**Hand-over after the customer visit: tracked pool cleaning robot**

The customer makes pool components and has its own tool room and assembly lines. It wants a corded, tracked robot that cleans the floor and walls of private pools, and wants to make most of the pieces itself. Volume is 40,000 a year.

What it must do:
- Clean pools up to 9 x 4 m and 2 m deep, finding its own way.
- Travel at 10 m/min or more and clean a path at least 150 mm wide.
- Hold back sand of 0.15 mm. The filter takes at least 2 litres, or 1 kg of wet dirt.

What it must fit:
- Their poolside box gives 30 V DC and 100 W at most.
- Their floating cable is 16.5 m long, 6 mm thick and has two cores. Its maker will fit it out to our wishes.

Handling:
- No more than 6.5 kg dry without the cable, and within 420 x 330 x 350 mm (length, width, height), so that it fits their shop shelf.
- The owner pulls it out by one hand while it is full of water. The grip must take 130 N. Most of the water should run out within half a minute.
- The filter comes out from above without tools.
- The owner replaces worn brush parts by hand.

Environment and safety:
- IP68, in chlorinated water up to 30 °C. It also stands in full sun on the pool deck.
- With the filter out, a 12 mm test finger must not reach moving blades from the filter's side.

The customer's service people open returned robots on a bench with a screwdriver, so they want electrical parts that come out as one unit.

---

**What the water and the owner ask**

Two cases set the design. On a wall the robot must be nearly weightless and pressed on by its own pump. At the pool's edge it hangs nose up from one hand, full of water, with 130 N on the grip.

I let everything flood except one sealed motor block. Two closed-cell foam floats of about 260 cm³ each together give 5 N of lift and leave roughly 5 N of weight under water. They lie high in the flanks to right the robot as it sinks, which is to be tested.

**Filter in front, pump behind**

Water enters a 170 mm slot 12 mm above the floor, rises through a duct into the basket, passes the mesh and leaves through a nozzle at the rear. A pump above the basket would shorten the robot, but the owner would have to lift it away to reach the filter. So the pump stands upright behind the basket.

The basket holds 2.3 litres to its rim, with about 500 cm² of 100 micron mesh. I estimate the flow at 10.6 m³/h, or 0.00294 m³/s. That gives 0.00294 / (0.170 x 0.0227) = 0.8 m/s in the slot.

The nozzle's mouth is 51.6 x 46.6 mm, so the jet leaves at 1.56 m/s and pushes with 1000 x 0.00294 x 1.56 = 4.6 N. It leans 42° rearward: 3.4 N presses the tracks on and 3.1 N drives the robot forward.

A child's hand fits into that mouth, and the nozzle only snaps on. So the flow guide under it, which is screwed down, carries a grille: three rings on its vanes, 5 mm apart and over 40 mm above the propeller. I estimate that they take 0.2 x 1000 x 1.6² / 2 = 256 Pa, or 0.26 kPa, beside the 3 kPa that the pump works against. Without them the flow would be 11 m³/h; at the same pressure it is 11 x √(3 / 3.26) = 10.6 m³/h.

**One traction motor that can still steer**

Two gearmotors would steer both ways. End to end they need 2 x 87 mm, plus two seals and two pinions, and the chassis is only 186 mm wide. I use one, with a cross shaft to the far side.

On the right, a sprung face ratchet drives that track forward only, and a pawl keeps it from running back. When the motor reverses, the left track alone skids the robot round. The pump stops meanwhile, because its forward push would work against the turn. The price is that every turn goes left, so the cable needs a sealed swivel.

**Traction figures**

- Speed: 17 teeth drive 22, then 17 drive 31 through an idler, a reduction of 2.36. The motor's 90 rpm become 38 at the rear wheel. With 15 grooves at a pitch of 21.4 mm, the track runs at 12.2 m/min.
- Torque needed: lifting 5 N at a 51 mm radius takes 0.26 N m. Blades over 127 mm would take about 0.35 N m at the rear wheel, so the brush with its 150 mm takes 0.35 x 150 / 127 = 0.41 N m. Together that is (0.26 + 0.41) / 2.36 = 0.28 N m at the motor, before losses. The gearmotor is rated at 1.4 N m and limited electronically to 2.4 N m.
- Teeth: with one side taking all of the 2.4 N m, a 17-tooth pinion sees 2.4 x 22/17 / 0.017 = 183 N. On the right it meets its idler over only 7 mm, so module 2 gives 183 / (7 x 2 x 0.30) = 44 MPa. Acetal stands that for a short jam, as it yields at about 60 MPa.
- Cross shaft: the weakest section is a 6 mm clip groove. 16 x 3100 / (π x 6³) = 73 MPa in shear during a jam, where annealed 316 steel yields at about 0.58 x 205 = 119 MPa.

Wheels turn on plain acetal bushes, since rolling bearings would corrode or need seals of their own. The TPU tracks are moulded 5.6 mm short and stretched on by 0.7%, which saves a tensioner.

**A dry block with a steel window**

Pump motor, gearmotor and control board share one PP-GF30 housing, closed by a cover on a 3 mm O-ring squeezed by 22%. At 2 m depth the water presses the cover further onto its seat. The traction shaft has one lip seal. The faster pump shaft has two, with grease between them.

The pump motor sheds about 13 W. Through 3 mm of plastic over a 40 mm circle the resistance would be 0.003 / (0.3 x 0.00126) = 8 K/W, a rise of over 100 K. So its face lies on a 1.2 mm drawn stainless plate washed by the inflow. I estimate 2 K/W, or 56 °C in 30 °C water.

The pump draws 1.9 A at work and traction 1.15 A at its limit, together 92 W.

**Brush and hand grip**

The left front wheel turns the brush. Ten soft strips carry the blades and snap into slots of the core, so they can be changed with the brush in place. One closed sleeve would mean taking the brush out. The longest blades reach 2.3 mm below the tread and bend on the floor.

The carry handle is held by two screws from inside. Each takes 65 N over some 7.6 mm of full thread: 65 / (π x 3.5 x 7.6) = 0.8 MPa. A rib in each upper flank hooks behind a tongue on the lower shell and helps the seam screws carry the pull.

**How the pieces are made**

At 40,000 a year nearly everything is injection moulded, mostly with 2.5 mm walls.
- Shells, carry handle, nozzle and side covers are ASA, for the sun. Thermoformed shells would need bosses, keys and pegs added afterwards.
- Chassis, hood, duct and side frames are PP-GF30, which takes up hardly any water.
- Gears, wheels and bushes are acetal. The lid is clear polycarbonate.
- Meshes, lid gasket and drain flap are cut from sheet. The meshes are moulded into the basket.
- The cross shaft is turned from hexagon bar, so the bar itself drives the gears.

Motors, seals, O-rings, connectors and screws are bought.

**Cable**

The cable enters through a soft grommet at the tail. A stop collar moulded onto it sits in a screwed clamp, so a pull never reaches the M12 plug. Inside, the three pairs of leads end in three different plugs that can't be swapped. They are long enough to plug in with the cover lying beside the housing.

**Assembly and service**

The block is closed and tested first. Strip, duct, side frames and brush go onto the chassis, then gears and shaft. Each track goes on with both its wheels, followed by the side cover. The block is lowered in and slid 14.5 mm forward into mesh against two posts. Hood and body follow, and the filter drops in last.

For service, the body and hood come off, then four screws free the block. The owner raises the filter handle, which unlocks the filter, and lifts it straight out.

**Check against the brief**

- 40,000 a year: met by the processes; at a minute a shot, 40,000 take 670 hours. Own make: met, 52 kinds of piece are made and 24 bought, each motor counted as one. The vane strips, 400,000 a year, need a tool with several cavities.
- Floor and walls: to be tested. I estimate that the jet peels the tail off a wall with 3.1 x 0.292 = 0.91 N m. Without the grille 1.1 N m would hold it; the grille costs 0.3 N of press, which leaves 1.1 - 0.3 x 0.224 = 1.03 N m. This is the thinnest margin here. The tracks must also pull up the 5 - 3.1 = 1.9 N that the jet leaves them. That takes a friction of 1.9 / 3.4 = 0.56, where 1.7 / 3.7 = 0.46 would do without the grille. If it slips or peels, floats and nozzle must be matched anew. A turn stops the pump and so the press, so the controller must turn on the floor only.
- Finding its way: to be tested. Tilt and motor currents are sensed, but moves are only timed. If they leave gaps, a heading sensor must be added.
- 9 x 4 m and 2 m deep: the far corner needs about 9.9 + 2 = 12 m of the 16.5 m cable. Met, with 4.5 m left from the edge to the box.
- Speed: met on paper, 12.2 m/min without slip against 10. Path: met on paper, the slot draws in over 170 mm and the blades sweep the middle 150 mm. Strips 23 mm shorter would sweep only 127 mm and leave the rest to the suction.
- Sand of 0.15 mm: the 100 micron mesh holds it, but the basket stands on the duct without a gasket, so that joint is to be tested, and sealed if sand passes. Volume: met, 2.3 litres. The basket's catches under 1 kg: to be tested.
- Supply: met, 92 W. A jam with the pump at its full 2.3 A would ask for 104 W, and the box would then limit the current. So the board holds the pump to its working 1.9 A during a jam: (1.9 + 1.15) x 30 = 92 W, which leaves 8 W for the tolerance of both limits.
- Mass: met, 5.5 kg of 6.5 kg. Size: met, about 362 x 290 x 310 mm within 420 x 330 x 350 mm.
- 130 N on the grip: not shown yet. The stress in the bar and round its screws has to be worked out for sun-warmed ASA; movement at the shells' seam is to be tested.
- Draining: about 7.5 litres leave through an 800 mm² slot at the tail at some 0.7 l/s, or 11 s. To be tested.
- Filter out from above without tools: met. Worn brush parts by hand: met, the blades are the only ones. Foam grip rings at the ends of the brush would need a side drive taken off, so plain caps close the core instead. With the axle 48.2 mm up, rings of 43 mm radius would clear the floor by 5.2 mm, so it is the grip on steps and edges that has to be tested without them.
- IP68: to be tested. Water at 30 °C: the motor's 56 °C is to be tested. Chlorine attacks acetal, so gears and bushes have to prove their life in dosed water before release. Sun: the outer shells are ASA, but the polycarbonate lid and the PP-GF30 filter handle face it too; ageing is to be tested.
- Test finger with the filter out: met, the guard's gaps are at most about 9 mm against its 12 mm. A toddler's finger would still pass them, so the instructions must tell the owner to switch off at the poolside box before the filter comes out. The hazard stays open until the guard's gaps shrink to the grille's 5 mm or a switch stops the pump. From the nozzle's side a cross of vanes alone would let a child's hand reach the propeller, nearly 100 mm down. The grille's gaps of about 5 mm stop even a toddler's finger of 5.6 mm; how hard a push its rings bear is to be tested.
- Electrical parts as one unit: met, four screws free the block.

One more weak spot: with the pump stopped, the front axle carries only about 1 N under water, so stiff blades could lift the front tracks. Blades over 150 mm push up 150 / 127 = 1.18 times as hard as over 127 mm, so this has to be tested, and the blades made softer if they lift it.

design.py (build123d, millimetres) builds the pieces and their assembly, and ends with product, the parts list, where each made piece names the folder of its shop programs. Its other words: bodies: what moves as one, the first standing still; joins: how the copies of a body hold; joints: a tree, each at 0 in the pose drawn; after: joints that move first; holds_by: the pair that keeps a setting, or hand, or load; stops: copies that meet at the end of a range; couples: gears, screws, belts and cables; followers: pushed along until they touch; rolls: how it runs on the floor; springs: their two ends; cables: drawn only; order: each copy with the way it comes from, and how far; show: about six seconds of the product at work; comes_out: pulls right out; along: threaded on before the wire is fixed; pushed: stays until it is moved on; limbs: a latch, tab or flap that bends as part of its piece; carries: the load of its use; yearly: how many are made in a year; spec: the ratings, loads, sizes and flows of such a product; drives: what moves each axis; tools: tool points with their payload. Part 1 of 4:

FILE: design.py
"""Tracked pool cleaner with one pump motor and one traction motor. The front is -y, its left side +x."""

import math
from functools import cache

from build123d import *


WALL = 2.5
DRAFT = 0.7
SEAM_GAP = 0.4  # as it shows; behind this groove the shells touch, or the pump would draw past the filter
BOSS_D, PILOT_D, CLEAR_D = 8, 2.7, 3.9  # for ST3.5 thread-forming screws
WELL_D = 8.4
CORNER_R, RIB_ROOT_R = 1.2, 0.6  # inside corners of the mouldings: between walls, and at the roots of ribs

# Body. Side views (y, z) on the centre line, along the crease and along the edge of the flank.
CREASE_PLANE = (122.4, 0.02, 0.026)  # x at the origin, and how it leans in toward the tail and the top
FLANK_PLANE = (136.8, 0.015, 0.04)
CREASE_R = 3  # inside, along both edges of each chamfer
UPPER_CENTRE = [(-171.5, 100), (-171, 122), (-169.5, 152), (-166, 181), (-159.5, 205), (-149, 223), (-131, 239), (-102, 255.5), (-63, 269.5), (-13, 278.5), (36, 280.5), (78, 277), (111, 267), (132, 250), (140, 231), (143, 214)]
UPPER_CREASE = [(-158.5, 100), (-158, 122), (-157, 152), (-154.5, 180), (-149, 203), (-140, 220), (-123.5, 234), (-98, 248), (-63, 260), (-13, 267), (36, 268.5), (77, 266), (106, 258.5), (125, 246), (133, 231), (136, 214)]
UPPER_FLANK = [(-143.5, 100), (-143, 122), (-142, 150), (-139, 176), (-134, 196), (-125, 213), (-111, 227), (-89, 239), (-57, 250), (-13, 257), (32, 260), (66, 258), (90, 252), (105, 239), (111, 224), (113, 208)]
LOWER_CENTRE = [(141.5, 245), (140, 231), (137, 208), (128, 182), (103, 156), (62, 135), (16, 120), (-40, 110), (-100, 106.5), (-162, 109), (-171, 116), (-172, 130)]
LOWER_CREASE = [(134.5, 245), (133, 231), (130, 208), (121, 184), (97, 159), (59, 137), (16, 122), (-40, 111), (-100, 107), (-150, 109), (-158, 116), (-159, 130)]
LOWER_FLANK = [(113, 238), (111, 224), (107, 202), (94, 176), (70, 154), (40, 137), (4, 124), (-42, 115), (-95, 112), (-136, 113), (-143, 115), (-144, 130)]
SEAM_NOSE_Z, SEAM_TAIL = 118, (133, 231)
SEAM_FLANK = [(-137, 116.5), (-95, 115), (-42, 118), (3, 127), (39, 139.5), (68, 156.5), (91.5, 177.5), (104, 203), (108, 223)]
KEY_AT, KEY_T, KEY_PLAY = (-124, 116.5), 2, 0.3  # y, z of a rib's foot in each upper flank: it keys the shells together when the robot hangs from its handle
TONGUE_L, TONGUE_H, TONGUE_T = 12, 9, 2  # on the lower shell's rim, ahead of each key

# Top of the body. Outlines give the half at +x as (x, y) or (x, y, corner radius).
LID_OUTLINE = [(116.8, -143, 33), (112, 77, 3)]
LID_OPENING = [(68, -121, 10), (82, -134, 6), (110, -134, 24), (108.5, 62, 3), (88, 62, 5), (54, 67, 5), (30, 39, 30)]
POCKET_HALF, POCKET_BACK, POCKET_R, POCKET_EDGE_R = 71, -129, 24, 1.5
POCKET_LIP, POCKET_SLOPE = (-171, 133), 28
LEDGE_VENT, VENT_D = (75, -138.5), 4
LID_VENT = (60, -114.5)
SHELL_GATE, GATE_RELIEF = (0, 41.6), (6, 0.7)  # the shell's gate lies on the ledge; diameter and depth of the lid's pocket over it
BADGE, BADGE_DEPTH = [(9, -3, 12), (20, 9, 12), (20, 23, 2)], 0.5
LOBE_AT, LOBE_D, LID_BOX = (92.3, -116.3), 29, (91.5, 106, -113.5, -100)
SKIRT_GROOVE = (55, 217, 232, 1.6)  # half width, lower and upper edge, width
SKIRT_LAND, SKIRT_PLAY, SKIRT_OUT, SKIRT_LAP = 1.4, 0.35, 2.1, 8  # from the rim's edge: the land's inside, the lip's inside and outside; the lip's depth
GASKET_W, GASKET_T, GASKET_GAP = 3, 3, 2.1  # foam between the lid's land and the basket's rim, squeezed by a third
BLEED_D, BLEED_Z = 2, 275.5  # lets the air out from over the basket
NOZZLE_Y, NOZZLE_SEAT_Z, NOZZLE_SEAT_TILT = 81, 269, 11
NOZZLE_BASE = (45, 36)  # half width, half length
NOZZLE_SECTIONS = [(81, 266, 44.4, 35.8, 11), (85, 279, 38, 32.5, 19), (96, 292.5, 28, 25.5, 42)]  # y, z, half axes, lean
NOZZLE_WALL = 2.2
HOOK_X, HOOK_W, HOOK_T, BARB = 35, 8, 1.8, 0.7
BAR_OUTLINE = [(84, 170, 16), (102, 189, 70), (117, 212.5, 3), (75, 211, 5), (66, 201.5, 6)]  # x, z
BAR_PROUD, BAR_BACK, BAR_EDGE_R = 3.5, -152, 1.5
BAR_SCOOP = (-168.9, 198.2, 8)  # y, z and diameter of the round that leaves a crescent in the bar's crowned face
BAR_SCREW = (87, -151.2, 180)
PIVOT_Y, PIVOT_Z, PIVOT_D, PIVOT_X, PIVOT_L = -28, 249, 5, 89, 18
FRICTION_BORE, FRICTION_CORD, FRICTION_SEAT_D, FRICTION_SEAT_L = 4.5, 2.5, 9, 3  # O-ring on each pivot, squeezed 20 %
LOCK_R, LOCK_PEG_D = 13, 6
HANDLE_INNER, HANDLE_OUTER, HANDLE_PROUD, HANDLE_T = 94, 104, 1, 4
HANDLE_OUTLINE = [(HANDLE_OUTER, -17), (HANDLE_OUTER, 57, 9), (60, 61), (-60, 61), (-HANDLE_OUTER, 57, 9), (-HANDLE_OUTER, -17), (-HANDLE_INNER, -17), (-HANDLE_INNER, 36, 12), (-45, 39), (45, 39), (HANDLE_INNER, 36, 12), (HANDLE_INNER, -17)]
HANDLE_TOE = [(-42, 263.4), (-42, 260), (-52, 260), (-52, 262.3), (-44, 262.3)]  # shuts the lid's slot when the handle is folded
HANDLE_HEAD = [*HANDLE_TOE, (-44, 267.5, 1.5), (-30, 271.7, 4), (-16, 272, 1.5), (-16, 267.5), (-30, 267)]
HANDLE_DISC = [(-43.8, 263), (-47.5, 228, 17), (-7, 228, 20), (-7, 269), (-30, 268)]
ARCH = [(39, 50, 299.5), (61, 62, 309)]  # y, half span, height of the crown
ARCH_FOOT_Z, ARCH_T = 276, 3.2
NOSE_SCREW, TAIL_SCREW = (30, -146, 128), (99, 70, 168)  # where the shells meet
NECK_OUTLINE = [(92.5, -116, 8), (92.5, 68, 55), (50, 125.5, 58)]
NECK_DRAFT = 2
NECK_OPENING = [(77, -103, 4), (77, -82, 2), (84, -82, 3), (84, 38, 4), (68, 46, 3), (68, 84, 12), (41, 121, 20)]
NECK_PEG, NECK_PEG_D = (77, 68), 4.5  # they locate the body on the hood
NECK_SLOT = 1.6  # the holes on the right are this much longer across the robot, for what the two mouldings shrink unlike
NECK_NOTCH = (41, 6.6)  # half width, height; the floating cable leaves here
GROMMET_SQUEEZE, GROMMET_RIB = 0.9, (20, 122.5, 2)  # half width, outer face and height of the rib behind it

# Floats: they leave about 5 N of weight under water. They lie high enough to right the robot as it sinks, and so low
#   that they don't lever it off a wall
FLOAT_X, FLOAT_T, FLOAT_TOP = 110, 28, 192
FLOAT_FOOT = [(-100, 117), (-40, 117), (60, 145)]  # y, z along its underside
FLOAT_POSTS, FLOAT_POST_D, FLOAT_POST_TOP, FLOAT_SEAT_Z = (-65, 25), 13, 166, 142
FLOAT_SLOT_W, FLOAT_SLOT_DRAFT = 3, 4  # over the posts' ribs; the slot runs out at both sides, where steel shuts on steel

# Basket, in side view (y, z): 2.3 litres to its rim and 3 with the lid's dome, 500 cm2 of mesh
BASKET_PROFILE = [(-105, 220), (-103, 167), (-63, 167), (-40, 80), (2, 80), (33, 260)]
BASKET_HALF, BASKET_TAPER, BASKET_WALL = 90.5, 4, 2.2
SIDE_WINDOW = [(-96, 205, 2), (-94, 175, 2), (-57, 175, 2), (-34.5, 88, 2), (-3, 88, 2), (17, 205, 2)]
MESH_T, MESH_LAP = 0.3, 3.5
CATCH_Z, CATCH_BARB = (211, 251), 1.8  # front and rear
CATCH_PLAY = 0.15  # under the barbs; the gasket stands the basket on the duct while the lid lies on the shell
FINGER_L, FINGER_PLAY, FINGER_LEAD = 6, 0.15, (2, 3.5)  # the lid's gussets back the basket's walls this far below the rim, and keep the barbs in their catches
CORNER_LUG, CORNER_LUG_D = (-94, 175.5), 15
SIDE_RIB = [(-94, 206), (-43, 214.5), (-37, 207), (-28, 215), (-19, 207), (-13, 214.5)]
SIDE_RIB_X, FRONT_BEAD = 91.5, (2, 4)  # how far the rib stands out; depth and height of the bead
FLAP_T, FLAP_Y, FLAP_NIBS, NIB_D = 1.5, -97, (-54, -18, 18, 54), 3.1
DRAIN_PEG_HOLE = 7.3  # stretched over the strip's pegs
INLET = (69, -90.5, -73)  # half width, front and rear edge
FRONT_WINDOW, REAR_WINDOW, FLOOR_WINDOW, MULLION = (88, 160), (88, 228), (-34, -4), 6

# Running gear
FRONT_Y, REAR_Y = -128, 128
FRONT_R, REAR_R = 43.2, 50
FRONT_GROOVES, REAR_GROOVES = 13, 15
BAND, TREAD = 2.2, 2.8
TRACK_SHORT = 1.4  # each end of the track is moulded so far short of its wheel: stretched by 5.6 mm, its lugs have the pitch of the grooves
WHEEL_LEAD = (1.2, 4)  # the chamfer that enters the track
FRONT_Z, REAR_Z = FRONT_R + BAND + TREAD, REAR_R + BAND + TREAD
SHOE = (66, 48, 60)  # y, z and radius of the guide that lifts the upper run
RAIL_HALF, RAIL_T, GUIDE_OUT = 100, 2.4, 108.5  # the rail that keeps the lower run out of the gears, and how far it and the shoe stand out
TRACK_X, TRACK_W, TRACK_RIBS = 123, 38, 38
FIRST_RIB = 0.52  # in pitches, from where the track meets the front wheel
TREAD_FORK = [(-19, -2.4), (-8, -3.2), (8, -6.6), (19, -7), (19, -2.8), (4, -2.6), (-2, -1.2)]  # half of one rib: across, along
LUG_R, LUG_W = 3, 28
WHEEL_IN, WHEEL_SEAT, WHEEL_HOLE_D = 114.5, 128.5, 15
AXLE_D, AXLE_IN, AXLE_COLLAR, AXLE_HEX = 14, 74, 93.5, 10.5
BUSH_D, BUSH_L, BUSH_FLANGE, BUSH_KEY = 18, 6.5, 1.5, (1, 2.4)
BEARING_X = (97.5, 117.5)
RUN_FIT = 0.25
CASSETTE_IN, CASSETTE_OUT = 93.4, 103.5
CASSETTE_SCREWS = [(-42, 26), (-48, 84), (112, 21), (112, 89)]
COVER_X, COVER_IN, COVER_SEAT = 143, 138.8, 125.5  # its rim stops short of the track's lugs, which run out to the ends of the wheels' grooves
COVER_SCREWS_Y = (-62, 55)
COVER_SWAGE = (-8, 30, 87, 14, 0.8)  # y, z, length, height, depth

MODULE, GEAR_W, BACKLASH = 2, 8, 0.3
PINION_TEETH, CROSS_TEETH, IDLER_TEETH, WHEEL_TEETH = 17, 22, 42, 31
IDLER_Y = REAR_Y - MODULE * (IDLER_TEETH + WHEEL_TEETH) / 2
CROSS_Y = IDLER_Y - MODULE * (IDLER_TEETH + PINION_TEETH) / 2
MESH_SLACK = 0.3  # at the motor's pinion, whose centre distance runs through four mouldings
DRIVE_Y = CROSS_Y + MODULE * (CROSS_TEETH + PINION_TEETH) / 2 + MESH_SLACK
INNER_GEAR_X, OUTER_GEAR_X, INNER_HUB_X = 75, 105, 89.6
PINION_HUB, PINION_AF, HUB_CAP = (70, 86.5), 6, 2.5  # the motor pinion's ends, its shaft across two flats, and the wall under its screw
GEAR_SCREW_R, IDLER_POST_D, POST_HUB_D = 19, 12, 17.6
SLEEVE_D, SHAFT_AF, SHAFT_ENDS, JOURNAL_D = 14, 8, (-135, 116.5), 7.8
CLIP_D, CLIP_T = 6, 0.7  # DIN 6799 size 6

# Steering: a face ratchet drives the right track forward only, and a pawl on the cassette holds it against running back.
#   The pump stops while the motor backs, and the left track then skids the robot round by about 25 degrees a second
RATCHET_TEETH, RATCHET_R, RATCHET_H, RATCHET_L = 6, (9.2, 13.5), 2.5, 8
DOG_FLANGE, DOG_LIFT = 3, 3
SPRING_WIRE, SPRING_D, SPRING_COILS, SPRING_FREE, SPRING_FITTED = 1, 15.5, 4, 15.5, 11
DOG_FACE = OUTER_GEAR_X + GEAR_W + RATCHET_H + 0.2
SPRING_X = DOG_FACE + DOG_FLANGE
SEAT_X, SEAT_T = SPRING_X + SPRING_FITTED, 1.6  # an ISO 7089 M8 washer
SAW_TEETH, SAW_R, SAW_Z = 12, (14, 16, 18.5), (9, 13.5)  # the pawl's wheel: bore, root and tip; from the inner face of the gears
PAWL_Y, PAWL_ANGLE, PAWL_LIFT, PAWL_Z = COVER_SCREWS_Y[0], 116, 4, (9.4, 12.9)  # it turns on a cover post; where its nose lies on the wheel
PAWL_WIRE, PAWL_SPRING_D, PAWL_COILS, PAWL_FREE, PAWL_FITTED = 0.4, 5, 9, 18, 14
PAWL_SEAT = (30, 12.5, 6.3)  # the spring's end: behind the pawl's axis, under it, and from the inner face of the gears

# Brush
CORE_R, CORE_HALF, CORE_CROWN = 24, 88, 0.7
STRIP_R, VANE_HALF, VANE_ROWS = 27, 75.5, 10  # the blades sweep 150
ROW_PITCH = 360 / VANE_ROWS
SLOT_W, SLOT_DRAFT, KEEL_T, KEEL_BARB = 5, 0.9, 1.5, 0.7  # two barbed lips under each strip snap into a slot of the core, by hand
WIDE_VANE, NARROW_VANE = (3, 50.5, 3), (5, 48.2, 7)  # vanes in a row, tip radius, gap
VANE_SWEEP = 4
CAP_WALL = 2.2
FLOOD_R, FLOOD_D = 15.5, 4  # water comes into the core's pockets here, and the air leaves by its slots

# Chassis
CHASSIS_HALF, FLOOR_Z, DECK_Z, BULKHEAD_Y = 93, 12, 105, 156
BRUSH_ARCH_R = 57
LIP_HALF, LIP_Y = 98, -158
HOOD_R, HOOD_FRONT, HOOD_SPLIT = 50, 14, 55.7
HOOD_SHOULDER = [(112, DECK_Z), (100, 114), (HOOD_FRONT, 114)]
GROOVE_PITCH, DRAIN_SLOT = 40.5, (67, 62, 6.3)
STRIP_PROFILE, STRIP_LOW = [(177.5, 55.3), (169, 22.5, 6), (156.3, 16)], 17
STRIP_PEG, STRIP_SCREW = (40, 30), (165, 44)  # x, z of the pegs in the bulkhead; y, z of the screws through the cassettes
HOOD_SCREW = (85.5, 148.5, 80)
DECK_SCREWS = [(83, -88, DECK_Z), (77, 57, 114)]
MOUTH_W, MOUTH_L, MOUTH_Y = 170, 22, -44
DUCT_LEAN, DUCT_WALL, DUCT_TOP = 14, 2, (140, 18)
DUCT_SCREW = (68, -24, 25)
DRAIN_WINDOWS = (8, 12, 42, 64)  # count, width, lower and upper edge; too narrow to suck the flap through

# Motor block
BLOCK_ROOM = [(-70, 5.5, 10), (58, 5.5, 10), (58, 119, 10), (-70, 119, 10)]
BLOCK_Z, BLOCK_ROOF, BLOCK_WALL, FLANGE_T, FLANGE_W = 24, 72, 3, 3.5, 16
BLOCK_CORNER_R = BLOCK_WALL / 2
BLOCK_SCREWS = [(-62, -6), (-8, -6), (46, -6), (69.5, 14.5), (69.5, 78), (50, 130.5), (-8, 130.5), (-62, 130.5), (-81.5, 80), (-81.5, 20)]
BLOCK_FEET, FOOT_T = [(70, 56), (70, 104), (-82, 46), (-82, 104)], 2.7
BLOCK_SLIDE = 14.5  # rearward, out of mesh and from under the cross shaft; then it lifts out
STOP_X, STOP_NOTCH = (30, -35), 3  # the housing's flange slides against two posts: the first in a vee this deep, the second on its edge
CORD_BORE, CORD_D, CORD_OFFSET = 152, 3, 4.5  # the O-ring is stretched 1 % onto its groove's inner wall, which is 482 long
CORD_GROOVE = (4, 2.35)  # width and depth
PUMP_Y, PUMP_FACE_Z, PUMP_D, PUMP_L = NOZZLE_Y, 128, 52, 78
PUMP_HOLES, PUMP_FLANGE_T, PUMP_PILOT_L = (53, 37), 3, 6
MOTOR_SHAFT_D, SEAL_D, SEAL_W = 8, 22, 7
# The pump motor's face lies on a stainless plate that the pump's inflow washes: 13 W at about 2 K/W keep its can under 60 C
PLATE_D, PLATE_T, PLATE_BEND, PLATE_WET_D = 56, 1.2, 2, 40
PLATE_RING, PLATE_GROOVE = (46, 2), (22.4, 25.05, 1.55)  # its O-ring; the groove's radii and depth
TOWER_ROOM, TOWER_ROOF = (50, 31, 30), PUMP_FACE_Z + PLATE_T  # half width, half length, corner radius
GEARBOX_D, GEARBOX_L, GEARBOX_OFFSET, GEARBOX_FACE, CAN_D, CAN_L = 37, 30, 7, 52, 36, 57
GEARBOX_NOSE, GEARBOX_PCD, GEARBOX_THREAD_L = (12, 8.5), 31, 7  # the nose is centred in the housing, right behind the seal
SADDLE_EARS, SADDLE_START, SADDLE_R, EAR_T = [(48, 25), (48, -25), (19, -25)], 14, 20.7, 3  # x, and y from the gearbox's axis
SOCKET_AT, SOCKET_D = (-56, 22), 12
CABLE_D, CLAMP_AT, CLAMP_SPAN, CLAMP_T, CLAMP_BITE = 6, (SOCKET_AT[0], 47, 92), 11.5, 3, 0.5
COLLAR_D, COLLAR_L, CLAMP_CHEEK = 10, 6, 2.4  # the cable's stop collar, and the wall on each side of it
CABLE_EXIT, CABLE_WAY = (-33, 122, DECK_Z + CABLE_D / 2), [0.55, 1, 0]
DESICCANT = (-52, 32, 24, 36, 10)  # x, y and size
BOARD_AT, BOARD_SIZE, BOARD_HOLES = (-14, 88, 31), (100, 48, 1.6), (90, 38)
# Three different JST headers, so that no plug fits another's: place, pitch, pin, drill, half width, half depth, base, top of the plug
HEADERS = {
    "Supply": ((-35, -13), 7.92, 1.14, 1.7, 5.9, 3.7, 3.2, 16.5),
    "Pump": ((-36, 0), 3.96, 1.14, 1.7, 3.9, 3.7, 3.2, 16.5),
    "Traction": ((-36, 13), 2.5, 0.64, 1, 3.7, 2.4, 2, 9.8),
}
FUSE_AT, FUSE_PITCH, FUSE_DRILL = (-23, -13), 5.08, 1
PROP_Z, PROP_D, PROP_H, PROP_PITCH, PROP_BLADES, BLADE_SPAN = 162, 70, 16, 56, 3, 80  # about 10.6 m3 an hour against 3 kPa
GUIDE_Z, GUIDE_SCREW_X, GUIDE_TOP_D, GUIDE_WALL = 158, 46, 56, 2.2
GUARD_BARS, GUARD_W = 20, 3  # round the propeller's inlet, 8.5 apart: the 12 mm test finger doesn't pass, but a toddler's would
GRILLE_RADII, GRILLE_T, GRILLE_H = (7.6, 13.8, 20), 1.2, 5  # rings over the propeller's outlet, 5 apart: no child's finger passes


# Outlines and features

ALONG_Y = Plane(origin=(0, 0, 0), x_dir=(0, 0, 1), z_dir=(0, 1, 0))  # its sketch has (z, x)


def tan(degrees):
    return math.tan(math.radians(degrees))


def polar(radius, degrees):
    return radius * math.cos(math.radians(degrees)), radius * math.sin(math.radians(degrees))


def both_sides(half):
    """A whole outline from its half at +x."""
    return [*half, *((-p[0], *p[1:]) for p in reversed(half))]


def left_and_right(*points):
    return [(side * p[0], *p[1:]) for p in points for side in (1, -1)]


def oblong(u0, u1, v0, v1, radius=0):
    return [(u0, v0, radius), (u1, v0, radius), (u1, v1, radius), (u0, v1, radius)]


def swapped(points):
    return [(p[1], p[0], *p[2:]) for p in points]


def hexagon(across_flats):
    return [polar(across_flats / math.sqrt(3), 60 * k) for k in range(6)]


def shifted(points, by):
    """An open run of points, moved to its left."""
    run = [Vector(*p[:2]) for p in points]
    normals = [Vector(0, 0, 1).cross(b - a).normalized() for a, b in zip(run, run[1:])]
    moved = [p + (m + n) * (by / (1 + m.dot(n))) for p, m, n in zip(run, normals[:1] + normals, normals + normals[-1:])]
    return [(q.X, q.Y, *p[2:]) for q, p in zip(moved, points)]


def outline(points, inset=0.0):
    """The face inside points (u, v) or (u, v, corner radius), less inset all round."""
    if sum(a[0] * b[1] - a[1] * b[0] for a, b in zip(points, [*points[1:], points[0]])) < 0:
        points = points[::-1]
    run = [Vector(*p[:2]) for p in shifted([points[-1], *points, points[0]], inset)[1:-1]]
    corners = []
    for k, p in enumerate(run):
        a, b = (run[k - 1] - p).normalized(), (run[(k + 1) % len(run)] - p).normalized()
        if len(points[k]) < 3 or not points[k][2]:
            corners.append((p,))
            continue
        radius = max(points[k][2] - math.copysign(1, b.cross(a).Z) * inset, 0.3)
        half = math.acos(a.dot(b)) / 2
        corners.append((p + a * (radius / math.tan(half)), p + (a + b).normalized() * (radius / math.sin(half) - radius), p + b * (radius / math.tan(half))))
    edges = []
    for corner, following in zip(corners, corners[1:] + corners[:1]):
        if len(corner) == 3:
            edges.append(Edge.make_three_point_arc(*corner))
        edges.append(Edge.make_line(corner[-1], following[0]))
    return Face(Wire(edges))


def at_level(edges, level, axis=Axis.Z):
    return edges.filter_by_position(axis, level - 0.01, level + 0.01)


def longer_than(edges, length):
    return [edge for edge in edges if edge.length > length]


class Prism(BasePartObject):
    """An outline drawn out from one level of a plane to another, narrowing by the draft."""

    def __init__(self, points, start, end, draft=0.0, inset=0.0, plane=Plane.XY, mode=Mode.ADD):
        foot = plane.offset(start) * outline(points, inset)
        if draft:
            tip = plane.offset(end) * outline(points, inset + abs(end - start) * tan(draft))
            solid = Solid.make_loft([foot.outer_wire(), tip.outer_wire()], ruled=True)
        else:
            solid = Solid.extrude(foot, plane.z_dir * (end - start))
        super().__init__(solid, mode=mode)


class Pin(BasePartObject):
    """A round boss or core pin of diameter d at its start, narrowing by the draft; a negative draft widens it."""

    def __init__(self, d, start, end, at=(0, 0), draft=DRAFT, plane=Plane.XY, mode=Mode.ADD):
        length = abs(end - start)
        foot = Plane(plane.from_local_coords((*at[:2], start)), x_dir=plane.x_dir, z_dir=plane.z_dir * (end - start))
        solid = Solid.make_cone(d / 2, d / 2 - length * tan(draft), length, foot) if draft else Solid.make_cylinder(d / 2, length, foot)
        super().__init__(solid, mode=mode)


class Turned(BasePartObject):
    """A section (radius, height) revolved about z."""

    def __init__(self, points, angle=360, mode=Mode.ADD):
        super().__init__(Solid.revolve(Plane.XZ * outline(points), angle, Axis.Z), mode=mode)


class Pilot(BasePartObject):
    """The cored hole for a thread-forming screw, with its lead-in."""

    def __init__(self, start, end, at=(0, 0), d=PILOT_D, plane=Plane.XY):
        depth = abs(end - start)
        mouth = Plane(plane.from_local_coords((*at[:2], start)), x_dir=plane.x_dir, z_dir=plane.z_dir * (end - start))
        section = outline([(0, -0.1), (d / 2 + 0.5, -0.1), (d / 2 + 0.04, 0.4), (d / 2 + 0.04 - depth * tan(0.55), depth), (0, depth)])
        super().__init__(mouth * Solid.revolve(Plane.XZ * section, 360, Axis.Z), mode=Mode.SUBTRACT)


class SlottedHole(BasePartObject):
    """An upright hole of width d, drawn out along x."""

    def __init__(self, d, longer, start, end, at):
        with BuildSketch(Plane((*at[:2], start)), mode=Mode.PRIVATE) as slot:
            SlotCenterToCenter(longer, d)
        super().__init__(Solid.extrude(slot.sketch.face(), (0, 0, end - start)), mode=Mode.SUBTRACT)


def across(points, half=200, inset=0.0):
    """A side view (y, z) drawn across the robot."""
    return Solid.extrude(Plane.YZ.offset(-half) * outline(points, inset), (2 * half, 0, 0))


def oval(half_x, half_y, plane):
    if half_x >= half_y:
        return Wire([Edge.make_ellipse(half_x, half_y, plane)])
    return Wire([Edge.make_ellipse(half_y, half_x, plane.rotated((0, 0, 90)))])


# The body's surfaces. depth runs from the outside into the wall.


def flank_x(y, z, plane=FLANK_PLANE):
    return plane[0] - plane[1] * y - plane[2] * z


def side_view(points, x_of, pace, corners, closed_at):
    """A closed section through the body: one curve, the straight nose behind it, and a straight return."""
    run = [Vector(x_of(y, z), y, z) for y, z in [*points, (points[-1][0], closed_at), (points[0][0], closed_at)]]
    count = len(points) - corners
    curve = Edge.make_spline(run[:count], parameters=pace[:count])
    rest = run[count - 1 :] + run[:1]
    return Wire([curve, *(Edge.make_line(a, b) for a, b in zip(rest, rest[1:]))])


def pace_of(points):
    return [sum(math.dist(a, b) for a, b in zip(points[:k], points[1 : k + 1])) for k in range(len(points))]


def drum(centre, crease, flank, depth, corners, closed_at):
    """Crowned between the creases, chamfered from there to the flat flanks."""
    ends = (pace_of(crease), corners, closed_at)
    middle = side_view(shifted(centre, -depth), lambda y, z: 0, *ends)
    creases, flanks = (
        [side_view(shifted(points, -depth * inward), lambda y, z: side * (flank_x(y, z, plane) - depth * sideways), *ends) for side in (-1, 1)]
        for points, plane, inward, sideways in ((crease, CREASE_PLANE, 0.95, 0.55), (flank, FLANK_PLANE, 0.45, 1))
    )
    lofts = [Solid.make_loft([creases[0], middle, creases[1]]), *(Solid.make_loft(pair, ruled=True) for pair in zip(creases, flanks))]
    skin = [face for loft_ in lofts for face in loft_.faces()[:-2]]
    solid = Solid(Shell(skin + [Face(wire) for wire in flanks]))
    solid = solid.fix() if solid.volume > 0 else Solid(solid.wrapped.Complemented())
    if depth == WALL:
        return solid.fillet(CREASE_R, solid.edges().sort_by(SortBy.LENGTH)[-4:])
    return solid


@cache
def upper_body(depth):
    return drum(UPPER_CENTRE, UPPER_CREASE, UPPER_FLANK, depth, 0, 80 + depth)


@cache
def lower_body(depth):
    return drum(LOWER_CENTRE, LOWER_CREASE, LOWER_FLANK, depth, 2, 260 + depth)


@cache
def crown(depth, reach=1.2):
    """The top and front of the body, carried on past the creases."""
    wide = [(a[0] + (b[0] - a[0]) * reach**2, a[1] + (b[1] - a[1]) * reach**2) for a, b in zip(UPPER_CENTRE, UPPER_CREASE)]
    ends = (pace_of(UPPER_CREASE), 0, 60)
    sides = [side_view(shifted(wide, -depth), lambda y, z: side * reach * flank_x(y, z, CREASE_PLANE), *ends) for side in (-1, 1)]
    return Solid.make_loft([sides[0], side_view(shifted(UPPER_CENTRE, -depth), lambda y, z: 0, *ends), sides[1]])


def under_seam(lift):
    """All that lies on the lower shell's side of the seam."""
    run = shifted([(-230, SEAM_NOSE_Z), (-152, SEAM_NOSE_Z), *SEAM_FLANK, SEAM_TAIL, (230, SEAM_TAIL[1])], lift)
    rest = [*run[-3:], (230, 20), (-230, 20), *run[:3]]
    edges = [Edge.make_spline([Vector(*p) for p in run[2:-2]]), *(Edge.make_line(a, b) for a, b in zip(rest, rest[1:]))]
    return Solid.extrude(Plane.YZ.offset(-220) * Face(Wire(edges)), (440, 0, 0))


@cache
def grip_pocket(depth):
    back, half = POCKET_BACK + depth, POCKET_HALF + depth
    floor = Plane((0, *POCKET_LIP), x_dir=(1, 0, 0)).rotated((POCKET_SLOPE, 0, 0)).offset(-depth)
    with BuildPart() as pocket:
        Prism(oblong(-half, half, -230, back), 260, 80, DRAFT)
        split(bisect_by=floor)
        front = pocket.faces().sort_by(Axis.Y)[0].edges() + pocket.faces().sort_by(Axis.Z)[-1].edges()
        fillet([edge for edge in pocket.edges() if edge not in front], POCKET_R + depth)
    return pocket.part


def nozzle_seat(depth=0.0):
    return Plane((0, NOZZLE_Y, NOZZLE_SEAT_Z), x_dir=(1, 0, 0)).rotated((-NOZZLE_SEAT_TILT, 0, 0)).offset(-depth)


@cache
def nozzle_plan(more):
    """The nozzle's footprint, upright, with more all round."""
    with BuildPart() as plan:
        for z in (235, 300):
            with BuildSketch(Plane((0, NOZZLE_Y, z))):
                Ellipse(*(half + more + (z - NOZZLE_SEAT_Z) * tan(DRAFT) for half in NOZZLE_BASE))
        loft(ruled=True)
    return plan.part


@cache
def upper_skin(depth):
    inside = depth == WALL
    with BuildPart() as lid_recess:
        Prism(both_sides(LID_OUTLINE), 300, 205, inset=-depth - SEAM_GAP)
        add(crown(WALL + depth), mode=Mode.SUBTRACT)
    with BuildPart() as skin:
        add(upper_body(depth))
        add(grip_pocket(depth), mode=Mode.SUBTRACT)
        if inside or not depth:
            fillet(skin.edges(Select.NEW), CORNER_R if inside else POCKET_EDGE_R)
        add(lid_recess.part, mode=Mode.SUBTRACT)
        if inside:  # where the pocket meets the lid's ledge
            middle = skin.edges(Select.NEW).filter_by_position(Axis.X, -POCKET_HALF, POCKET_HALF)
            fillet(middle.filter_by_position(Axis.Y, LID_OUTLINE[0][1], 0), CORNER_R)
        add(nozzle_plan(SEAM_GAP + depth).split(nozzle_seat(depth)), mode=Mode.SUBTRACT)
        if inside:
            fillet(longer_than(skin.edges(Select.NEW), 10), CORNER_R)
        for x, y, z in left_and_right(BAR_SCREW):  # niches for the carry handle's bosses
            Prism(oblong(x - 5, x + 5, -180, y), z - 4.5 - depth, 216, -0.5, inset=-depth, mode=Mode.SUBTRACT)
            if inside:
                fillet(skin.edges(Select.NEW), CORNER_R)
        for x, y, z in left_and_right(TAIL_SCREW):  # screw wells
            Pin(WELL_D + 1.8 * depth, z + WALL - depth, 280, (x, y), -DRAFT, mode=Mode.SUBTRACT)
    return skin.part


def deck_line():
    """The top of chassis and hood in side view, from the rear forward."""
    return [(REAR_Y + 40, DECK_Z), *HOOD_SHOULDER, (HOOD_FRONT - 10, DECK_Z), (LIP_Y, DECK_Z)]


@cache
def lower_skin(depth):
    inside = depth == WALL
    rear, *steps, front = shifted(deck_line(), -depth)
    with BuildPart() as neck:
        Prism(both_sides(NECK_OUTLINE), DECK_Z - 5, 225, -NECK_DRAFT, inset=depth)
        add(across([rear, *((*at, WALL * inside) for at in steps), front, (LIP_Y, 240), (REAR_Y + 40, 240)]), mode=Mode.INTERSECT)
        if inside:
            fillet(neck.edges(Select.NEW), CORNER_R)
    with BuildPart() as skin:
        add(lower_body(depth))
        add(neck.part)
        if not depth:
            fillet(skin.edges(Select.NEW), CORNER_R)
        for x, y, z in left_and_right(NOSE_SCREW):  # screw wells
            Pin(WELL_D + 1.8 * depth, z - WALL + depth, 95, (x, y), -DRAFT, mode=Mode.SUBTRACT)
            if inside:
                fillet(skin.edges(Select.NEW).filter_by_position(Axis.Z, DECK_Z, z - WALL), CORNER_R)
    return skin.part


@cache
def handle_recess(depth):
    with BuildPart() as recess:
        Prism([(x, y - 1 if y < 50 else y, *radius) for x, y, *radius in HANDLE_OUTLINE], 300, 250, inset=-depth - 0.5)  # with room ahead for the swing
        Prism(both_sides([(35, 30), (62, 70)]), 250, 300, inset=depth, mode=Mode.SUBTRACT)  # under the arch
        add(crown(HANDLE_T - HANDLE_PROUD + depth), mode=Mode.SUBTRACT)
    return recess.part


@cache
def lid_skin(depth):
    return crown(depth) - handle_recess(depth)


@cache
def arch_body(depth, longer=0.0):
    """What lies under the filter handle's arch."""
    (y0, span0, top0), (y1, span1, top1) = ARCH
    wires = []
    for y in (y0 - longer, y1 + longer):
        share = (y - y0) / (y1 - y0)
        span, rise = span0 + share * (span1 - span0), top0 + share * (top1 - top0) - ARCH_FOOT_Z
        radius = (span**2 + rise**2) / (2 * rise)
        centre = ARCH_FOOT_Z + rise - radius
        a, top, b = (Vector(u, y, centre + v) for u, v in (polar(radius - depth, angle) for angle in (15, 90, 165)))
        wires.append(Wire([Edge.make_three_point_arc(a, top, b), Edge.make_line(b, a)]))
    return Solid.make_loft(wires, ruled=True)


@cache
def nozzle_body(depth):
    planes = [Plane((0, y, z), x_dir=(1, 0, 0)).rotated((-lean, 0, 0)) for y, z, _, _, lean in NOZZLE_SECTIONS]
    planes[-1] = planes[-1].offset(0.2 * depth)
    return Solid.make_loft([oval(row[2] - depth, row[3] - depth, plane) for row, plane in zip(NOZZLE_SECTIONS, planes)])


# The track's path


def track_runs(short):
    """Round the inside of the track: each circle (y, z, r) with the angles at which the track meets and leaves it."""
    circles = [(FRONT_Y + short, FRONT_Z, FRONT_R), (REAR_Y - short, REAR_Z, REAR_R), SHOE]
    leaves = []
    for a, b in zip(circles, circles[1:] + circles[:1]):
        leaves.append(math.degrees(math.atan2(b[1] - a[1], b[0] - a[0]) - math.acos((a[2] - b[2]) / math.dist(a[:2], b[:2]))))
    return [(circle, leaves[k - 1], leaves[k - 1] + (leaves[k] - leaves[k - 1]) % 360) for k, circle in enumerate(circles)]


def track_loop(outward, short=0.0):
    arcs = [[Vector(y, z) + Vector(*polar(r + outward, angle)) for angle in (a, (a + b) / 2, b)] for (y, z, r), a, b in track_runs(short)]
    return Wire([edge for arc, after in zip(arcs, arcs[1:] + arcs[:1]) for edge in (Edge.make_three_point_arc(*arc), Edge.make_line(arc[2], after[0]))])


def loop_solid(*levels):
    """The track's outline through levels (x, distance outward from the track's inside)."""
    return Solid.make_loft([Plane.YZ.offset(x) * track_loop(outward) for x, outward in levels], ruled=True)


@cache
def track_stations():
    """Each rib's place (y, z) on the inside of the track, and the angle at which it points."""
    loop = track_loop(BAND / 2, TRACK_SHORT)
    stations = []
    for k in range(TRACK_RIBS):
        share = (k + FIRST_RIB) / TRACK_RIBS
        normal = loop.tangent_at(share).cross(Vector(0, 0, 1))
        point = loop.position_at(share) - normal * (BAND / 2)
        stations.append((point.X, point.Y, math.degrees(math.atan2(normal.Y, normal.X))))
    return stations


# Shells and covers


def make_upper_shell():
    lock_z = PIVOT_Z - LOCK_R
    with BuildPart() as bosses:
        for x, y, z in left_and_right(NOSE_SCREW):
            Pin(BOSS_D - 0.4, z, z + 26, (x, y), -DRAFT)
        add(upper_skin(WALL / 2), mode=Mode.INTERSECT)
    with BuildPart() as key:  # runs out into the leaning flank
        (y, z), face = KEY_AT, flank_x(*KEY_AT) - WALL
        Prism(oblong(face - WALL, face + 1, y, y + KEY_T), z, 205, -0.5)
        add(upper_body(WALL / 2), mode=Mode.INTERSECT)
    with BuildPart() as bracket:  # carries the peg that the filter handle locks onto
        Prism(oblong(108.4, 111.2, PIVOT_Y - 9, PIVOT_Y + 9), 275, lock_z - 5, 0.5)
        add(crown(1.5 * WALL), mode=Mode.INTERSECT)
        Pin(LOCK_PEG_D, 109.5, HANDLE_INNER + 2, (PIVOT_Y, lock_z), 0, Plane.YZ)
    hole = GUIDE_TOP_D / 2 + 0.5
    with BuildPart() as lead_in:
        Prism(oblong(hole - 1, hole + 4.7, -0.8, 0.8), 1.2, -7, DRAFT)
        Prism([(hole - 2, 2), (hole - 0.2, 2), (hole - 0.2, 0), (hole + 3.8, -8), (hole - 2, -8)], -1, 1, plane=Plane.XZ, mode=Mode.SUBTRACT)
    with BuildPart() as funnel:  # six such ribs lead the flow guide into its hole
        for angle in range(30, 360, 60):
            with Locations(Pos(0, PUMP_Y, NOZZLE_SEAT_Z - WALL - polar(hole + 2, angle)[1] * tan(NOZZLE_SEAT_TILT)) * Rot(0, 0, angle)):
                add(lead_in.part)
    with BuildPart() as shell:
        add(upper_skin(0))
        add(upper_skin(WALL), mode=Mode.SUBTRACT)
        add(under_seam(SEAM_GAP / 2), mode=Mode.SUBTRACT)
        Prism(both_sides(LID_OPENING), 215, 290, mode=Mode.SUBTRACT)
        add([bosses.part, funnel.part, bracket.part, bracket.part.mirror(Plane.YZ), key.part, key.part.mirror(Plane.YZ)])
        Pin(2 * hole, 245, 285, (0, PUMP_Y), 0, mode=Mode.SUBTRACT)
        for side in (1, -1):
            Prism(oblong(side * (HOOK_X - HOOK_T - BARB), side * (HOOK_X + 0.1), NOZZLE_Y - HOOK_W / 2 - 0.4, NOZZLE_Y + HOOK_W / 2 + 0.4), 245, 285, mode=Mode.SUBTRACT)
        for at in left_and_right(LEDGE_VENT):
            Pin(VENT_D, 212, 240, at, 0, mode=Mode.SUBTRACT)
        for x, y, z in left_and_right(NOSE_SCREW):
            Pilot(z, z + 17, (x, y))
        for x, y, z in left_and_right(TAIL_SCREW):
            Pin(CLEAR_D, z - 1, z + 4, (x, y), 0, mode=Mode.SUBTRACT)
        for x, y, z in left_and_right(BAR_SCREW):
            Pin(CLEAR_D, y - 1, y + 4, (z, x), 0, ALONG_Y, Mode.SUBTRACT)
    return shell.part


def neck_notch(more=0.0):
    half, height = NECK_NOTCH
    return Prism(swapped(both_sides([(half + 3, DECK_Z - 1), (half - 2, DECK_Z + height, 2)])), 108, 140, inset=-more, plane=ALONG_Y, mode=Mode.PRIVATE)


def cable_channel():
    way = Plane(CABLE_EXIT, x_dir=(0, 0, 1), z_dir=CABLE_WAY)
    r = CABLE_D / 2 - 0.2
    return Prism([(-2 * r, -r - 0.1), (r, -r, r - 0.1), (r, r, r - 0.1), (-2 * r, r + 0.1)], -10, 10, plane=way, mode=Mode.PRIVATE)


def make_cable_grommet():
    """Fills the neck's notch round the cable. Its flange stands behind the shell's wall and its foot against the hood's rib."""
    (half, height), neck = NECK_NOTCH, (both_sides(NECK_OUTLINE), DECK_Z - 5, 120, -NECK_DRAFT)
    with BuildPart() as flange:
        Prism(*neck, inset=WALL + 0.1)
        Prism(*neck, inset=WALL + 1.9, mode=Mode.SUBTRACT)
        Prism(swapped(both_sides([(half - 1, DECK_Z + GROMMET_RIB[2] + 0.2), (half - 2, DECK_Z + height + 3, 2)])), 108, 140, plane=ALONG_Y, mode=Mode.INTERSECT)
    with BuildPart() as grommet:
        Prism(*neck, inset=0.2)
        Prism(*neck, inset=WALL + 0.5, mode=Mode.SUBTRACT)
        add(neck_notch(GROMMET_SQUEEZE), mode=Mode.INTERSECT)
        split(bisect_by=Plane.XY.offset(DECK_Z))
        add(flange.part)
        add(cable_channel(), mode=Mode.SUBTRACT)
    return grommet.part


def make_lower_shell():
    with BuildPart() as posts:  # carry the floats and take the upper shell's tail screws
        for y in FLOAT_POSTS:
            Pin(FLOAT_POST_D, FLOAT_POST_TOP, 100, (FLOAT_X, y), -0.6)
        Pin(BOSS_D - 0.4, TAIL_SCREW[2], 130, TAIL_SCREW, -DRAFT)
        add(lower_body(WALL / 2), mode=Mode.INTERSECT)
        Pilot(TAIL_SCREW[2], TAIL_SCREW[2] - 22, TAIL_SCREW)
        for y in FLOAT_POSTS:
            Pin(FLOAT_POST_D - 3.2, FLOAT_POST_TOP + 1, 99, (FLOAT_X, y), 0.6, mode=Mode.SUBTRACT)
        mirror(about=Plane.YZ)
    with BuildPart() as ribs:  # the floats stand on them
        for y in FLOAT_POSTS:
            Prism(oblong(FLOAT_X + FLOAT_POST_D / 2 - 0.5, flank_x(y, FLOAT_SEAT_Z) - WALL - 1.2, y - 0.6, y + 0.6), FLOAT_SEAT_Z, 100, -0.5)
        add(lower_body(WALL / 2), mode=Mode.INTERSECT)
        mirror(about=Plane.YZ)
    back, top, face = KEY_AT[0] - KEY_PLAY, KEY_AT[1] + TONGUE_H, flank_x(*KEY_AT) - WALL - KEY_PLAY
    with BuildPart() as tongues:
        Prism(oblong(face - TONGUE_T, face + WALL, back - TONGUE_L, back), top, 100, -0.5)
        Prism([(back + 1, top - 4.5), (back + 1, top + 1), (back - 2, top + 1)], 120, 140, plane=Plane.YZ, mode=Mode.SUBTRACT)  # lead-in for the key
        add(lower_body(WALL / 2), mode=Mode.INTERSECT)
        mirror(about=Plane.YZ)
    with BuildPart() as rim:
        Prism(oblong(-200, 200, -200, 200), 90, 270)
        inside_flank = [(flank_x(back, z) - WALL - KEY_PLAY - lead, z) for z, lead in ((100, 0), (top - 2, 0), (top + 1, 0.7))]
        Prism(swapped(both_sides(inside_flank)), back - TONGUE_L - 1, back + 1, plane=ALONG_Y, mode=Mode.SUBTRACT)  # leaves the tongues standing
        add(under_seam(-SEAM_GAP / 2), mode=Mode.SUBTRACT)
        add(lower_body(0.8) & under_seam(SEAM_GAP / 2 - 0.04), mode=Mode.SUBTRACT)  # the land on which the upper shell stands
        for x, y, z in left_and_right(NOSE_SCREW):
            Pin(17, 100, z + 3, (x, y), 0, mode=Mode.SUBTRACT)
    with BuildPart() as shell:
        add(lower_skin(0))
        add(lower_skin(WALL), mode=Mode.SUBTRACT)
        add(tongues.part)
        add(rim.part, mode=Mode.SUBTRACT)
        add(posts.part)
        fillet(shell.edges(Select.NEW), RIB_ROOT_R)
        add(ribs.part)
        Prism(both_sides(NECK_OPENING), 95, 125, mode=Mode.SUBTRACT)
        add(neck_notch(), mode=Mode.SUBTRACT)
        for x, y, z in left_and_right(NOSE_SCREW):
            Pin(CLEAR_D, z - 4, z + 1, (x, y), 0, mode=Mode.SUBTRACT)
        for x, y, z in DECK_SCREWS:
            Pin(CLEAR_D, z - 1, z + 4, (x, y), 0, mode=Mode.SUBTRACT)
            SlottedHole(CLEAR_D, NECK_SLOT, z - 1, z + 4, (-x, y))
        r = NECK_PEG_D / 2
        with Locations(*((*at, HOOD_SHOULDER[1][1]) for at in left_and_right(NECK_PEG))):
            Turned([(0, -7), (r - 1.5, -7), (r, -WALL), (r, 1), (0, 1)])
    return shell.part

def make_carry_handle():
    top, bottom = BAR_OUTLINE[-1][1], BAR_OUTLINE[0][1]
    with BuildPart() as behind:  # the ribbed grip
        Prism(oblong(bottom + 1.2, top - 1.2, -66, 66, 4), -175, BAR_BACK, DRAFT, plane=ALONG_Y)
        for k in range(4):
            Prism(oblong(bottom + 3.6, top - 3.6, -63.5 + 32.2 * k, -33.2 + 32.2 * k, 1.5), -176, BAR_BACK + 1, -DRAFT, plane=ALONG_Y, mode=Mode.SUBTRACT)
        for x, y, z in left_and_right(BAR_SCREW):
            Pin(BOSS_D - 0.4, y, -175, (z, x), -DRAFT, ALONG_Y)
        add(crown(-BAR_PROUD / 2), mode=Mode.INTERSECT)
    with BuildPart() as bar:
        Prism(swapped(both_sides(BAR_OUTLINE)), -138, -180, DRAFT, inset=-0.3, plane=ALONG_Y)
        add(crown(-BAR_PROUD), mode=Mode.INTERSECT)
        fillet(bar.faces().sort_by(Axis.Y)[0].edges(), BAR_EDGE_R)
        add(crown(-0.15), mode=Mode.SUBTRACT)
        add(behind.part)
        Pin(BAR_SCOOP[2], -60, 60, BAR_SCOOP[:2], 0, Plane.YZ, Mode.SUBTRACT)
        for x, y, z in left_and_right(BAR_SCREW):
            Pilot(y, y - 11.1, (z, x), plane=ALONG_Y)
    return bar.part


def make_nozzle():
    low = NOZZLE_SEAT_Z - 9
    with BuildPart() as notch:  # takes the edge of the shell's seat
        Prism(oblong(HOOK_X, HOOK_X + 3, NOZZLE_Y - 9, NOZZLE_Y + 9), 250, 290)
        split(bisect_by=nozzle_seat(WALL + 0.05))
        split(bisect_by=nozzle_seat(), keep=Keep.BOTTOM)
        Prism([(low - 1, HOOK_X - 0.4), (low + 5, HOOK_X + 1.1), (low - 1, HOOK_X + 3)], NOZZLE_Y - 9, NOZZLE_Y + 9, plane=ALONG_Y)  # lead-in
    with BuildPart() as hook:
        Prism(oblong(HOOK_X - HOOK_T + 0.4, HOOK_X + BARB, NOZZLE_Y - HOOK_W / 2, NOZZLE_Y + HOOK_W / 2), low, 292, -DRAFT)
        add(notch.part, mode=Mode.SUBTRACT)
        add(nozzle_body(NOZZLE_WALL / 2) + Pin(2 * HOOK_X + 8, 250, NOZZLE_SEAT_Z + 2, (0, NOZZLE_Y), 0, mode=Mode.PRIVATE), mode=Mode.INTERSECT)
    with BuildPart() as nozzle:
        add(nozzle_plan(-0.1))
        add(crown(-0.6), mode=Mode.INTERSECT)
        add(nozzle_body(0))
        add(nozzle_body(NOZZLE_WALL), mode=Mode.SUBTRACT)
        split(bisect_by=nozzle_seat())
        add([hook.part, hook.part.mirror(Plane.YZ)])
    return nozzle.part


def lid_skirt_plane(lift=0.0):
    """The basket's rim; the lid's skirt ends below it."""
    (y0, z0), (y1, z1) = BASKET_PROFILE[0], BASKET_PROFILE[-1]
    return Plane((0, y0, z0 + lift), x_dir=(1, 0, 0), z_dir=(0, z0 - z1, y1 - y0))


def rim_outline(more, corner=0.5):
    """The basket's rim in its own plane, with more all round as seen from above."""
    length = math.dist(BASKET_PROFILE[0], BASKET_PROFILE[-1])
    along = more * length / (BASKET_PROFILE[-1][0] - BASKET_PROFILE[0][0])
    return oblong(-BASKET_HALF - more, BASKET_HALF + more, -along, length + along, max(more, corner))


def skirt_wall(more, low, high, lean, corner=0.5):
    """An upright wall round the rim, between two lifts. It has more all round at the land, and leans out toward the top."""
    sections = [lid_skirt_plane(lift) * outline(rim_outline(more + (lift - GASKET_GAP) * tan(lean), corner)) for lift in (low, high)]
    return Solid.make_loft([section.outer_wire() for section in sections], ruled=True)


def gasket_outlines():
    outer = [(x, y - 0.6 if y > 0 else y - 0.2, 1.5) for x, y, _ in rim_outline(SKIRT_PLAY - 0.1)]
    return outer, [(x - math.copysign(GASKET_W, x), y - math.copysign(GASKET_W, y), 1) for x, y, _ in outer]


def make_lid_gasket():
    outer, inner = gasket_outlines()
    with BuildPart() as gasket:
        Prism(outer, 0, GASKET_T)
        Prism(inner, 0, GASKET_T, mode=Mode.SUBTRACT)
    return gasket.part


def catch_window(z):
    """Its upper edge meets the barb's ramp before the gasket is crushed."""
    return z - CATCH_PLAY, z + 4.2


def finger_outlines():
    """Side views, front and rear: down past the gasket to the basket's wall, then a lead-in."""
    wall, (lead, tip) = [Vector(*p) for p in shifted(BASKET_PROFILE, BASKET_WALL + FINGER_PLAY)], FINGER_LEAD
    for rim, foot, inward in ((wall[0], wall[1], 1), (wall[-1], wall[-2], -1)):
        y, z, _ = rim + (foot - rim).normalized() * FINGER_L
        yield [(y + inward * u, z + v) for u, v in ((-15 * tan(0.6), 15), (0, 0), (lead, -tip), (15, -tip), (15, 15))]


def make_lid():
    front, rear = BASKET_PROFILE[0][0] - 0.1, BASKET_PROFILE[-1][0] + 0.4
    with BuildPart() as groove:
        half, low, high, width = SKIRT_GROOVE
        frame = [(low, -half), (high, -half, 6), (high, half, 6), (low, half)]
        Prism(frame, front - SKIRT_OUT + 0.6, front - SKIRT_OUT - 1, plane=ALONG_Y)
        Prism([(low - 5, -half), *frame[1:3], (low - 5, half)], front, front - 5, inset=width, plane=ALONG_Y, mode=Mode.SUBTRACT)
    with BuildPart() as skirt:
        add(skirt_wall(SKIRT_OUT, -20, 45, 0.55))
        add(groove.part, mode=Mode.SUBTRACT)
        add(skirt_wall(-SKIRT_LAND, -21, 46, -0.55, WALL), mode=Mode.SUBTRACT)
        add(skirt_wall(SKIRT_PLAY, -21, GASKET_GAP, -0.55), mode=Mode.SUBTRACT)  # leaves the land for the gasket
        with BuildPart(mode=Mode.SUBTRACT):  # all below the skirt's edge but the two catch tabs
            Prism(oblong(-110, 110, -120, 50), 190, 280)
            split(bisect_by=lid_skirt_plane(-SKIRT_LAP), keep=Keep.BOTTOM)
            for y, z in zip((front, rear), CATCH_Z):
                Prism(oblong(-16, 16, y - 5, y + 5), z - 7, 280, mode=Mode.SUBTRACT)
        for y, z in zip((front, rear), CATCH_Z):
            Prism(oblong(*catch_window(z), -8.5, 8.5), y - 4, y + 4, plane=ALONG_Y, mode=Mode.SUBTRACT)
        Pin(BLEED_D, rear - 4, rear + 5, (BLEED_Z, 0), 0, ALONG_Y, Mode.SUBTRACT)
    with BuildPart() as gussets:
        for x in (-24, 24):
            Prism(oblong(x - 1.1, x + 1.1, front - 1, front + 14), 262, 210, 0.6)
            Prism(oblong(x - 0.9, x + 0.9, rear - 8, rear + 0.5), 285, 250, 0.6)
        with BuildPart(mode=Mode.SUBTRACT):  # all below the land but the fingers
            Prism(oblong(-110, 110, -120, 50), 190, 280)
            split(bisect_by=lid_skirt_plane(GASKET_GAP), keep=Keep.BOTTOM)
            for finger in finger_outlines():
                add(across(finger), mode=Mode.SUBTRACT)
    with BuildPart() as cheek:
        Prism([(PIVOT_Y - 25, 275), (PIVOT_Y - 24, PIVOT_Z - 23, 22), (PIVOT_Y + 24, PIVOT_Z - 23, 22), (PIVOT_Y + 25, 275)], 100, 110, plane=Plane.YZ)
        Prism(oblong(HANDLE_OUTER + 0.5, HANDLE_OUTER + 3.3, -70, 10), 275, 220, 0.6, mode=Mode.INTERSECT)
        half, top = LOCK_PEG_D / 2 + 0.5, PIVOT_Z - LOCK_R + LOCK_PEG_D / 2 + 0.5
        Prism([(PIVOT_Y - half - 1, 220), (PIVOT_Y + half + 1, 220), (PIVOT_Y + half, top, half - 0.2), (PIVOT_Y - half, top, half - 0.2)], 100, 110, plane=Plane.YZ, mode=Mode.SUBTRACT)
    with BuildPart() as lobe:  # guides the lid into the front corner of the opening
        Pin(LOBE_D, 260, 212, LOBE_AT, 0.6)
        Pin(LOBE_D - 5, 260, 212, LOBE_AT, -0.6, mode=Mode.SUBTRACT)
        Prism(oblong(70, 120, -113, -90), 200, 270, mode=Mode.SUBTRACT)
        with Locations(Pos(*LOBE_AT) * Rot(0, 0, 225)):
            Prism(oblong(6, LOBE_D / 2 - 1, -0.9, 0.9), 250, 222, 0.6)
        with BuildPart():  # the box that ties it to the skirt
            Prism(oblong(*LID_BOX), 250, 228, 0.6)
            Prism(oblong(*LID_BOX), 251, 227, -0.6, inset=1.9, mode=Mode.SUBTRACT)
    with BuildPart() as badge:
        Prism(both_sides(BADGE), 260, 290)
        add(crown(BADGE_DEPTH), mode=Mode.SUBTRACT)
    with BuildPart() as relief:
        Pin(GATE_RELIEF[0], 270, 290, SHELL_GATE, 0)
        add(crown(WALL - GATE_RELIEF[1]), mode=Mode.INTERSECT)
    with BuildPart() as beneath:
        add([gussets.part, cheek.part, cheek.part.mirror(Plane.YZ)])
        add(lid_skin(WALL / 2), mode=Mode.INTERSECT)
    with BuildPart() as lobes:
        add([lobe.part, lobe.part.mirror(Plane.YZ)])
        add(crown(WALL / 2), mode=Mode.INTERSECT)
    with BuildPart() as lid:
        Prism(both_sides(LID_OUTLINE), 205, 290)
        Prism(oblong(-POCKET_HALF, POCKET_HALF, -200, POCKET_BACK, POCKET_R), 200, 270, mode=Mode.SUBTRACT)
        add(nozzle_plan(0.8), mode=Mode.SUBTRACT)
        add(crown(0), mode=Mode.INTERSECT)
        add(crown(WALL), mode=Mode.SUBTRACT)
        add(skirt.part & crown(WALL / 2))
        fillet(lid.edges(Select.NEW), CORNER_R)
        add(handle_recess(WALL) & crown(WALL / 2))
        add(handle_recess(0), mode=Mode.SUBTRACT)
        add(beneath.part)
        fillet(longer_than(lid.edges(Select.NEW), 8), RIB_ROOT_R)
        add(lobes.part)
        add([badge.part, relief.part], mode=Mode.SUBTRACT)
        for side in (1, -1):
            Prism(oblong(side * (HANDLE_INNER - 0.4), side * (HANDLE_OUTER + 0.4), HANDLE_TOE[2][0] - 1, PIVOT_Y + 24), 240, 290, mode=Mode.SUBTRACT)
            Pin(PIVOT_D - 0.03, side * (PIVOT_X - 1), side * 109, (PIVOT_Y, PIVOT_Z), 0, Plane.YZ, Mode.SUBTRACT)
        for at in left_and_right(LID_VENT):
            Pin(VENT_D, 235, 265, at, 0, mode=Mode.SUBTRACT)
    return lid.part


def lock_slot():
    """The quarter turn of groove in which the shell's peg runs, and its way out."""
    half = LOCK_PEG_D / 2 + 0.3
    with BuildSketch() as slot:
        SlotArc(Edge.make_circle(LOCK_R, start_angle=180, end_angle=270), 2 * half)
        with Locations((-LOCK_R - 6, 0)):
            Rectangle(12, 2 * half + 0.2)
        Circle(PIVOT_D / 2 + RUN_FIT / 2)
    return Plane.YZ * Pos(PIVOT_Y, PIVOT_Z) * slot.sketch


def make_filter_handle():
    middle = (HANDLE_INNER + HANDLE_OUTER) / 2
    with BuildPart() as disc:
        Prism(HANDLE_DISC, HANDLE_INNER, HANDLE_OUTER, plane=Plane.YZ)
        Prism(oblong(middle - 2, middle + 2, -60, 10), 270, 220, DRAFT, mode=Mode.INTERSECT)
        Prism(HANDLE_HEAD, HANDLE_INNER - 0.1, HANDLE_OUTER + 0.1, plane=Plane.YZ)
        Pin(FRICTION_SEAT_D + 4, middle, HANDLE_OUTER, (PIVOT_Y, PIVOT_Z), plane=Plane.YZ)
        Pin(FRICTION_SEAT_D, HANDLE_OUTER - FRICTION_SEAT_L, HANDLE_OUTER + 1, (PIVOT_Y, PIVOT_Z), 0, Plane.YZ, Mode.SUBTRACT)
        extrude(lock_slot(), amount=120, mode=Mode.SUBTRACT)
    with BuildPart() as teeth:
        for k in range(-4, 5):
            Prism(oblong(9 * k - 1.2, 9 * k + 1.2, ARCH[0][0] + 1, ARCH[1][0] - 1), 312, 275, DRAFT)
        add(arch_body(ARCH_T / 2, 2), mode=Mode.INTERSECT)
        add(arch_body(ARCH_T + 2, 2), mode=Mode.SUBTRACT)
    with BuildPart() as handle:
        Prism(HANDLE_OUTLINE, 250, 320)
        add(crown(-HANDLE_PROUD) + arch_body(0, 5), mode=Mode.INTERSECT)
        add(crown(HANDLE_T - HANDLE_PROUD), mode=Mode.SUBTRACT)
        add(arch_body(ARCH_T, 5), mode=Mode.SUBTRACT)
        add([teeth.part, disc.part, disc.part.mirror(Plane.YZ)])
    return handle.part


def hood_body(depth, half=CHASSIS_HALF, lowest=40):
    """What lies under the hood."""
    radius = HOOD_R - depth
    deck = shifted([(REAR_Y, DECK_Z), *HOOD_SHOULDER[:2], (HOOD_FRONT - 20, HOOD_SHOULDER[1][1])], depth)
    rest = [*deck, (HOOD_FRONT - 20, lowest), (REAR_Y + radius, lowest), (REAR_Y + radius, REAR_Z)]
    arc = Edge.make_three_point_arc(rest[-1], Vector(REAR_Y, REAR_Z) + Vector(*polar(radius, 45)), rest[0])
    return Solid.extrude(Plane.YZ.offset(-half) * Face(Wire([arc, *(Edge.make_line(a, b) for a, b in zip(rest, rest[1:]))])), (2 * half, 0, 0))


def drain_slot():
    wide, narrow, height = DRAIN_SLOT
    return swapped(both_sides([(wide + 1, HOOD_SPLIT - 1), (narrow, HOOD_SPLIT + height, 2)]))
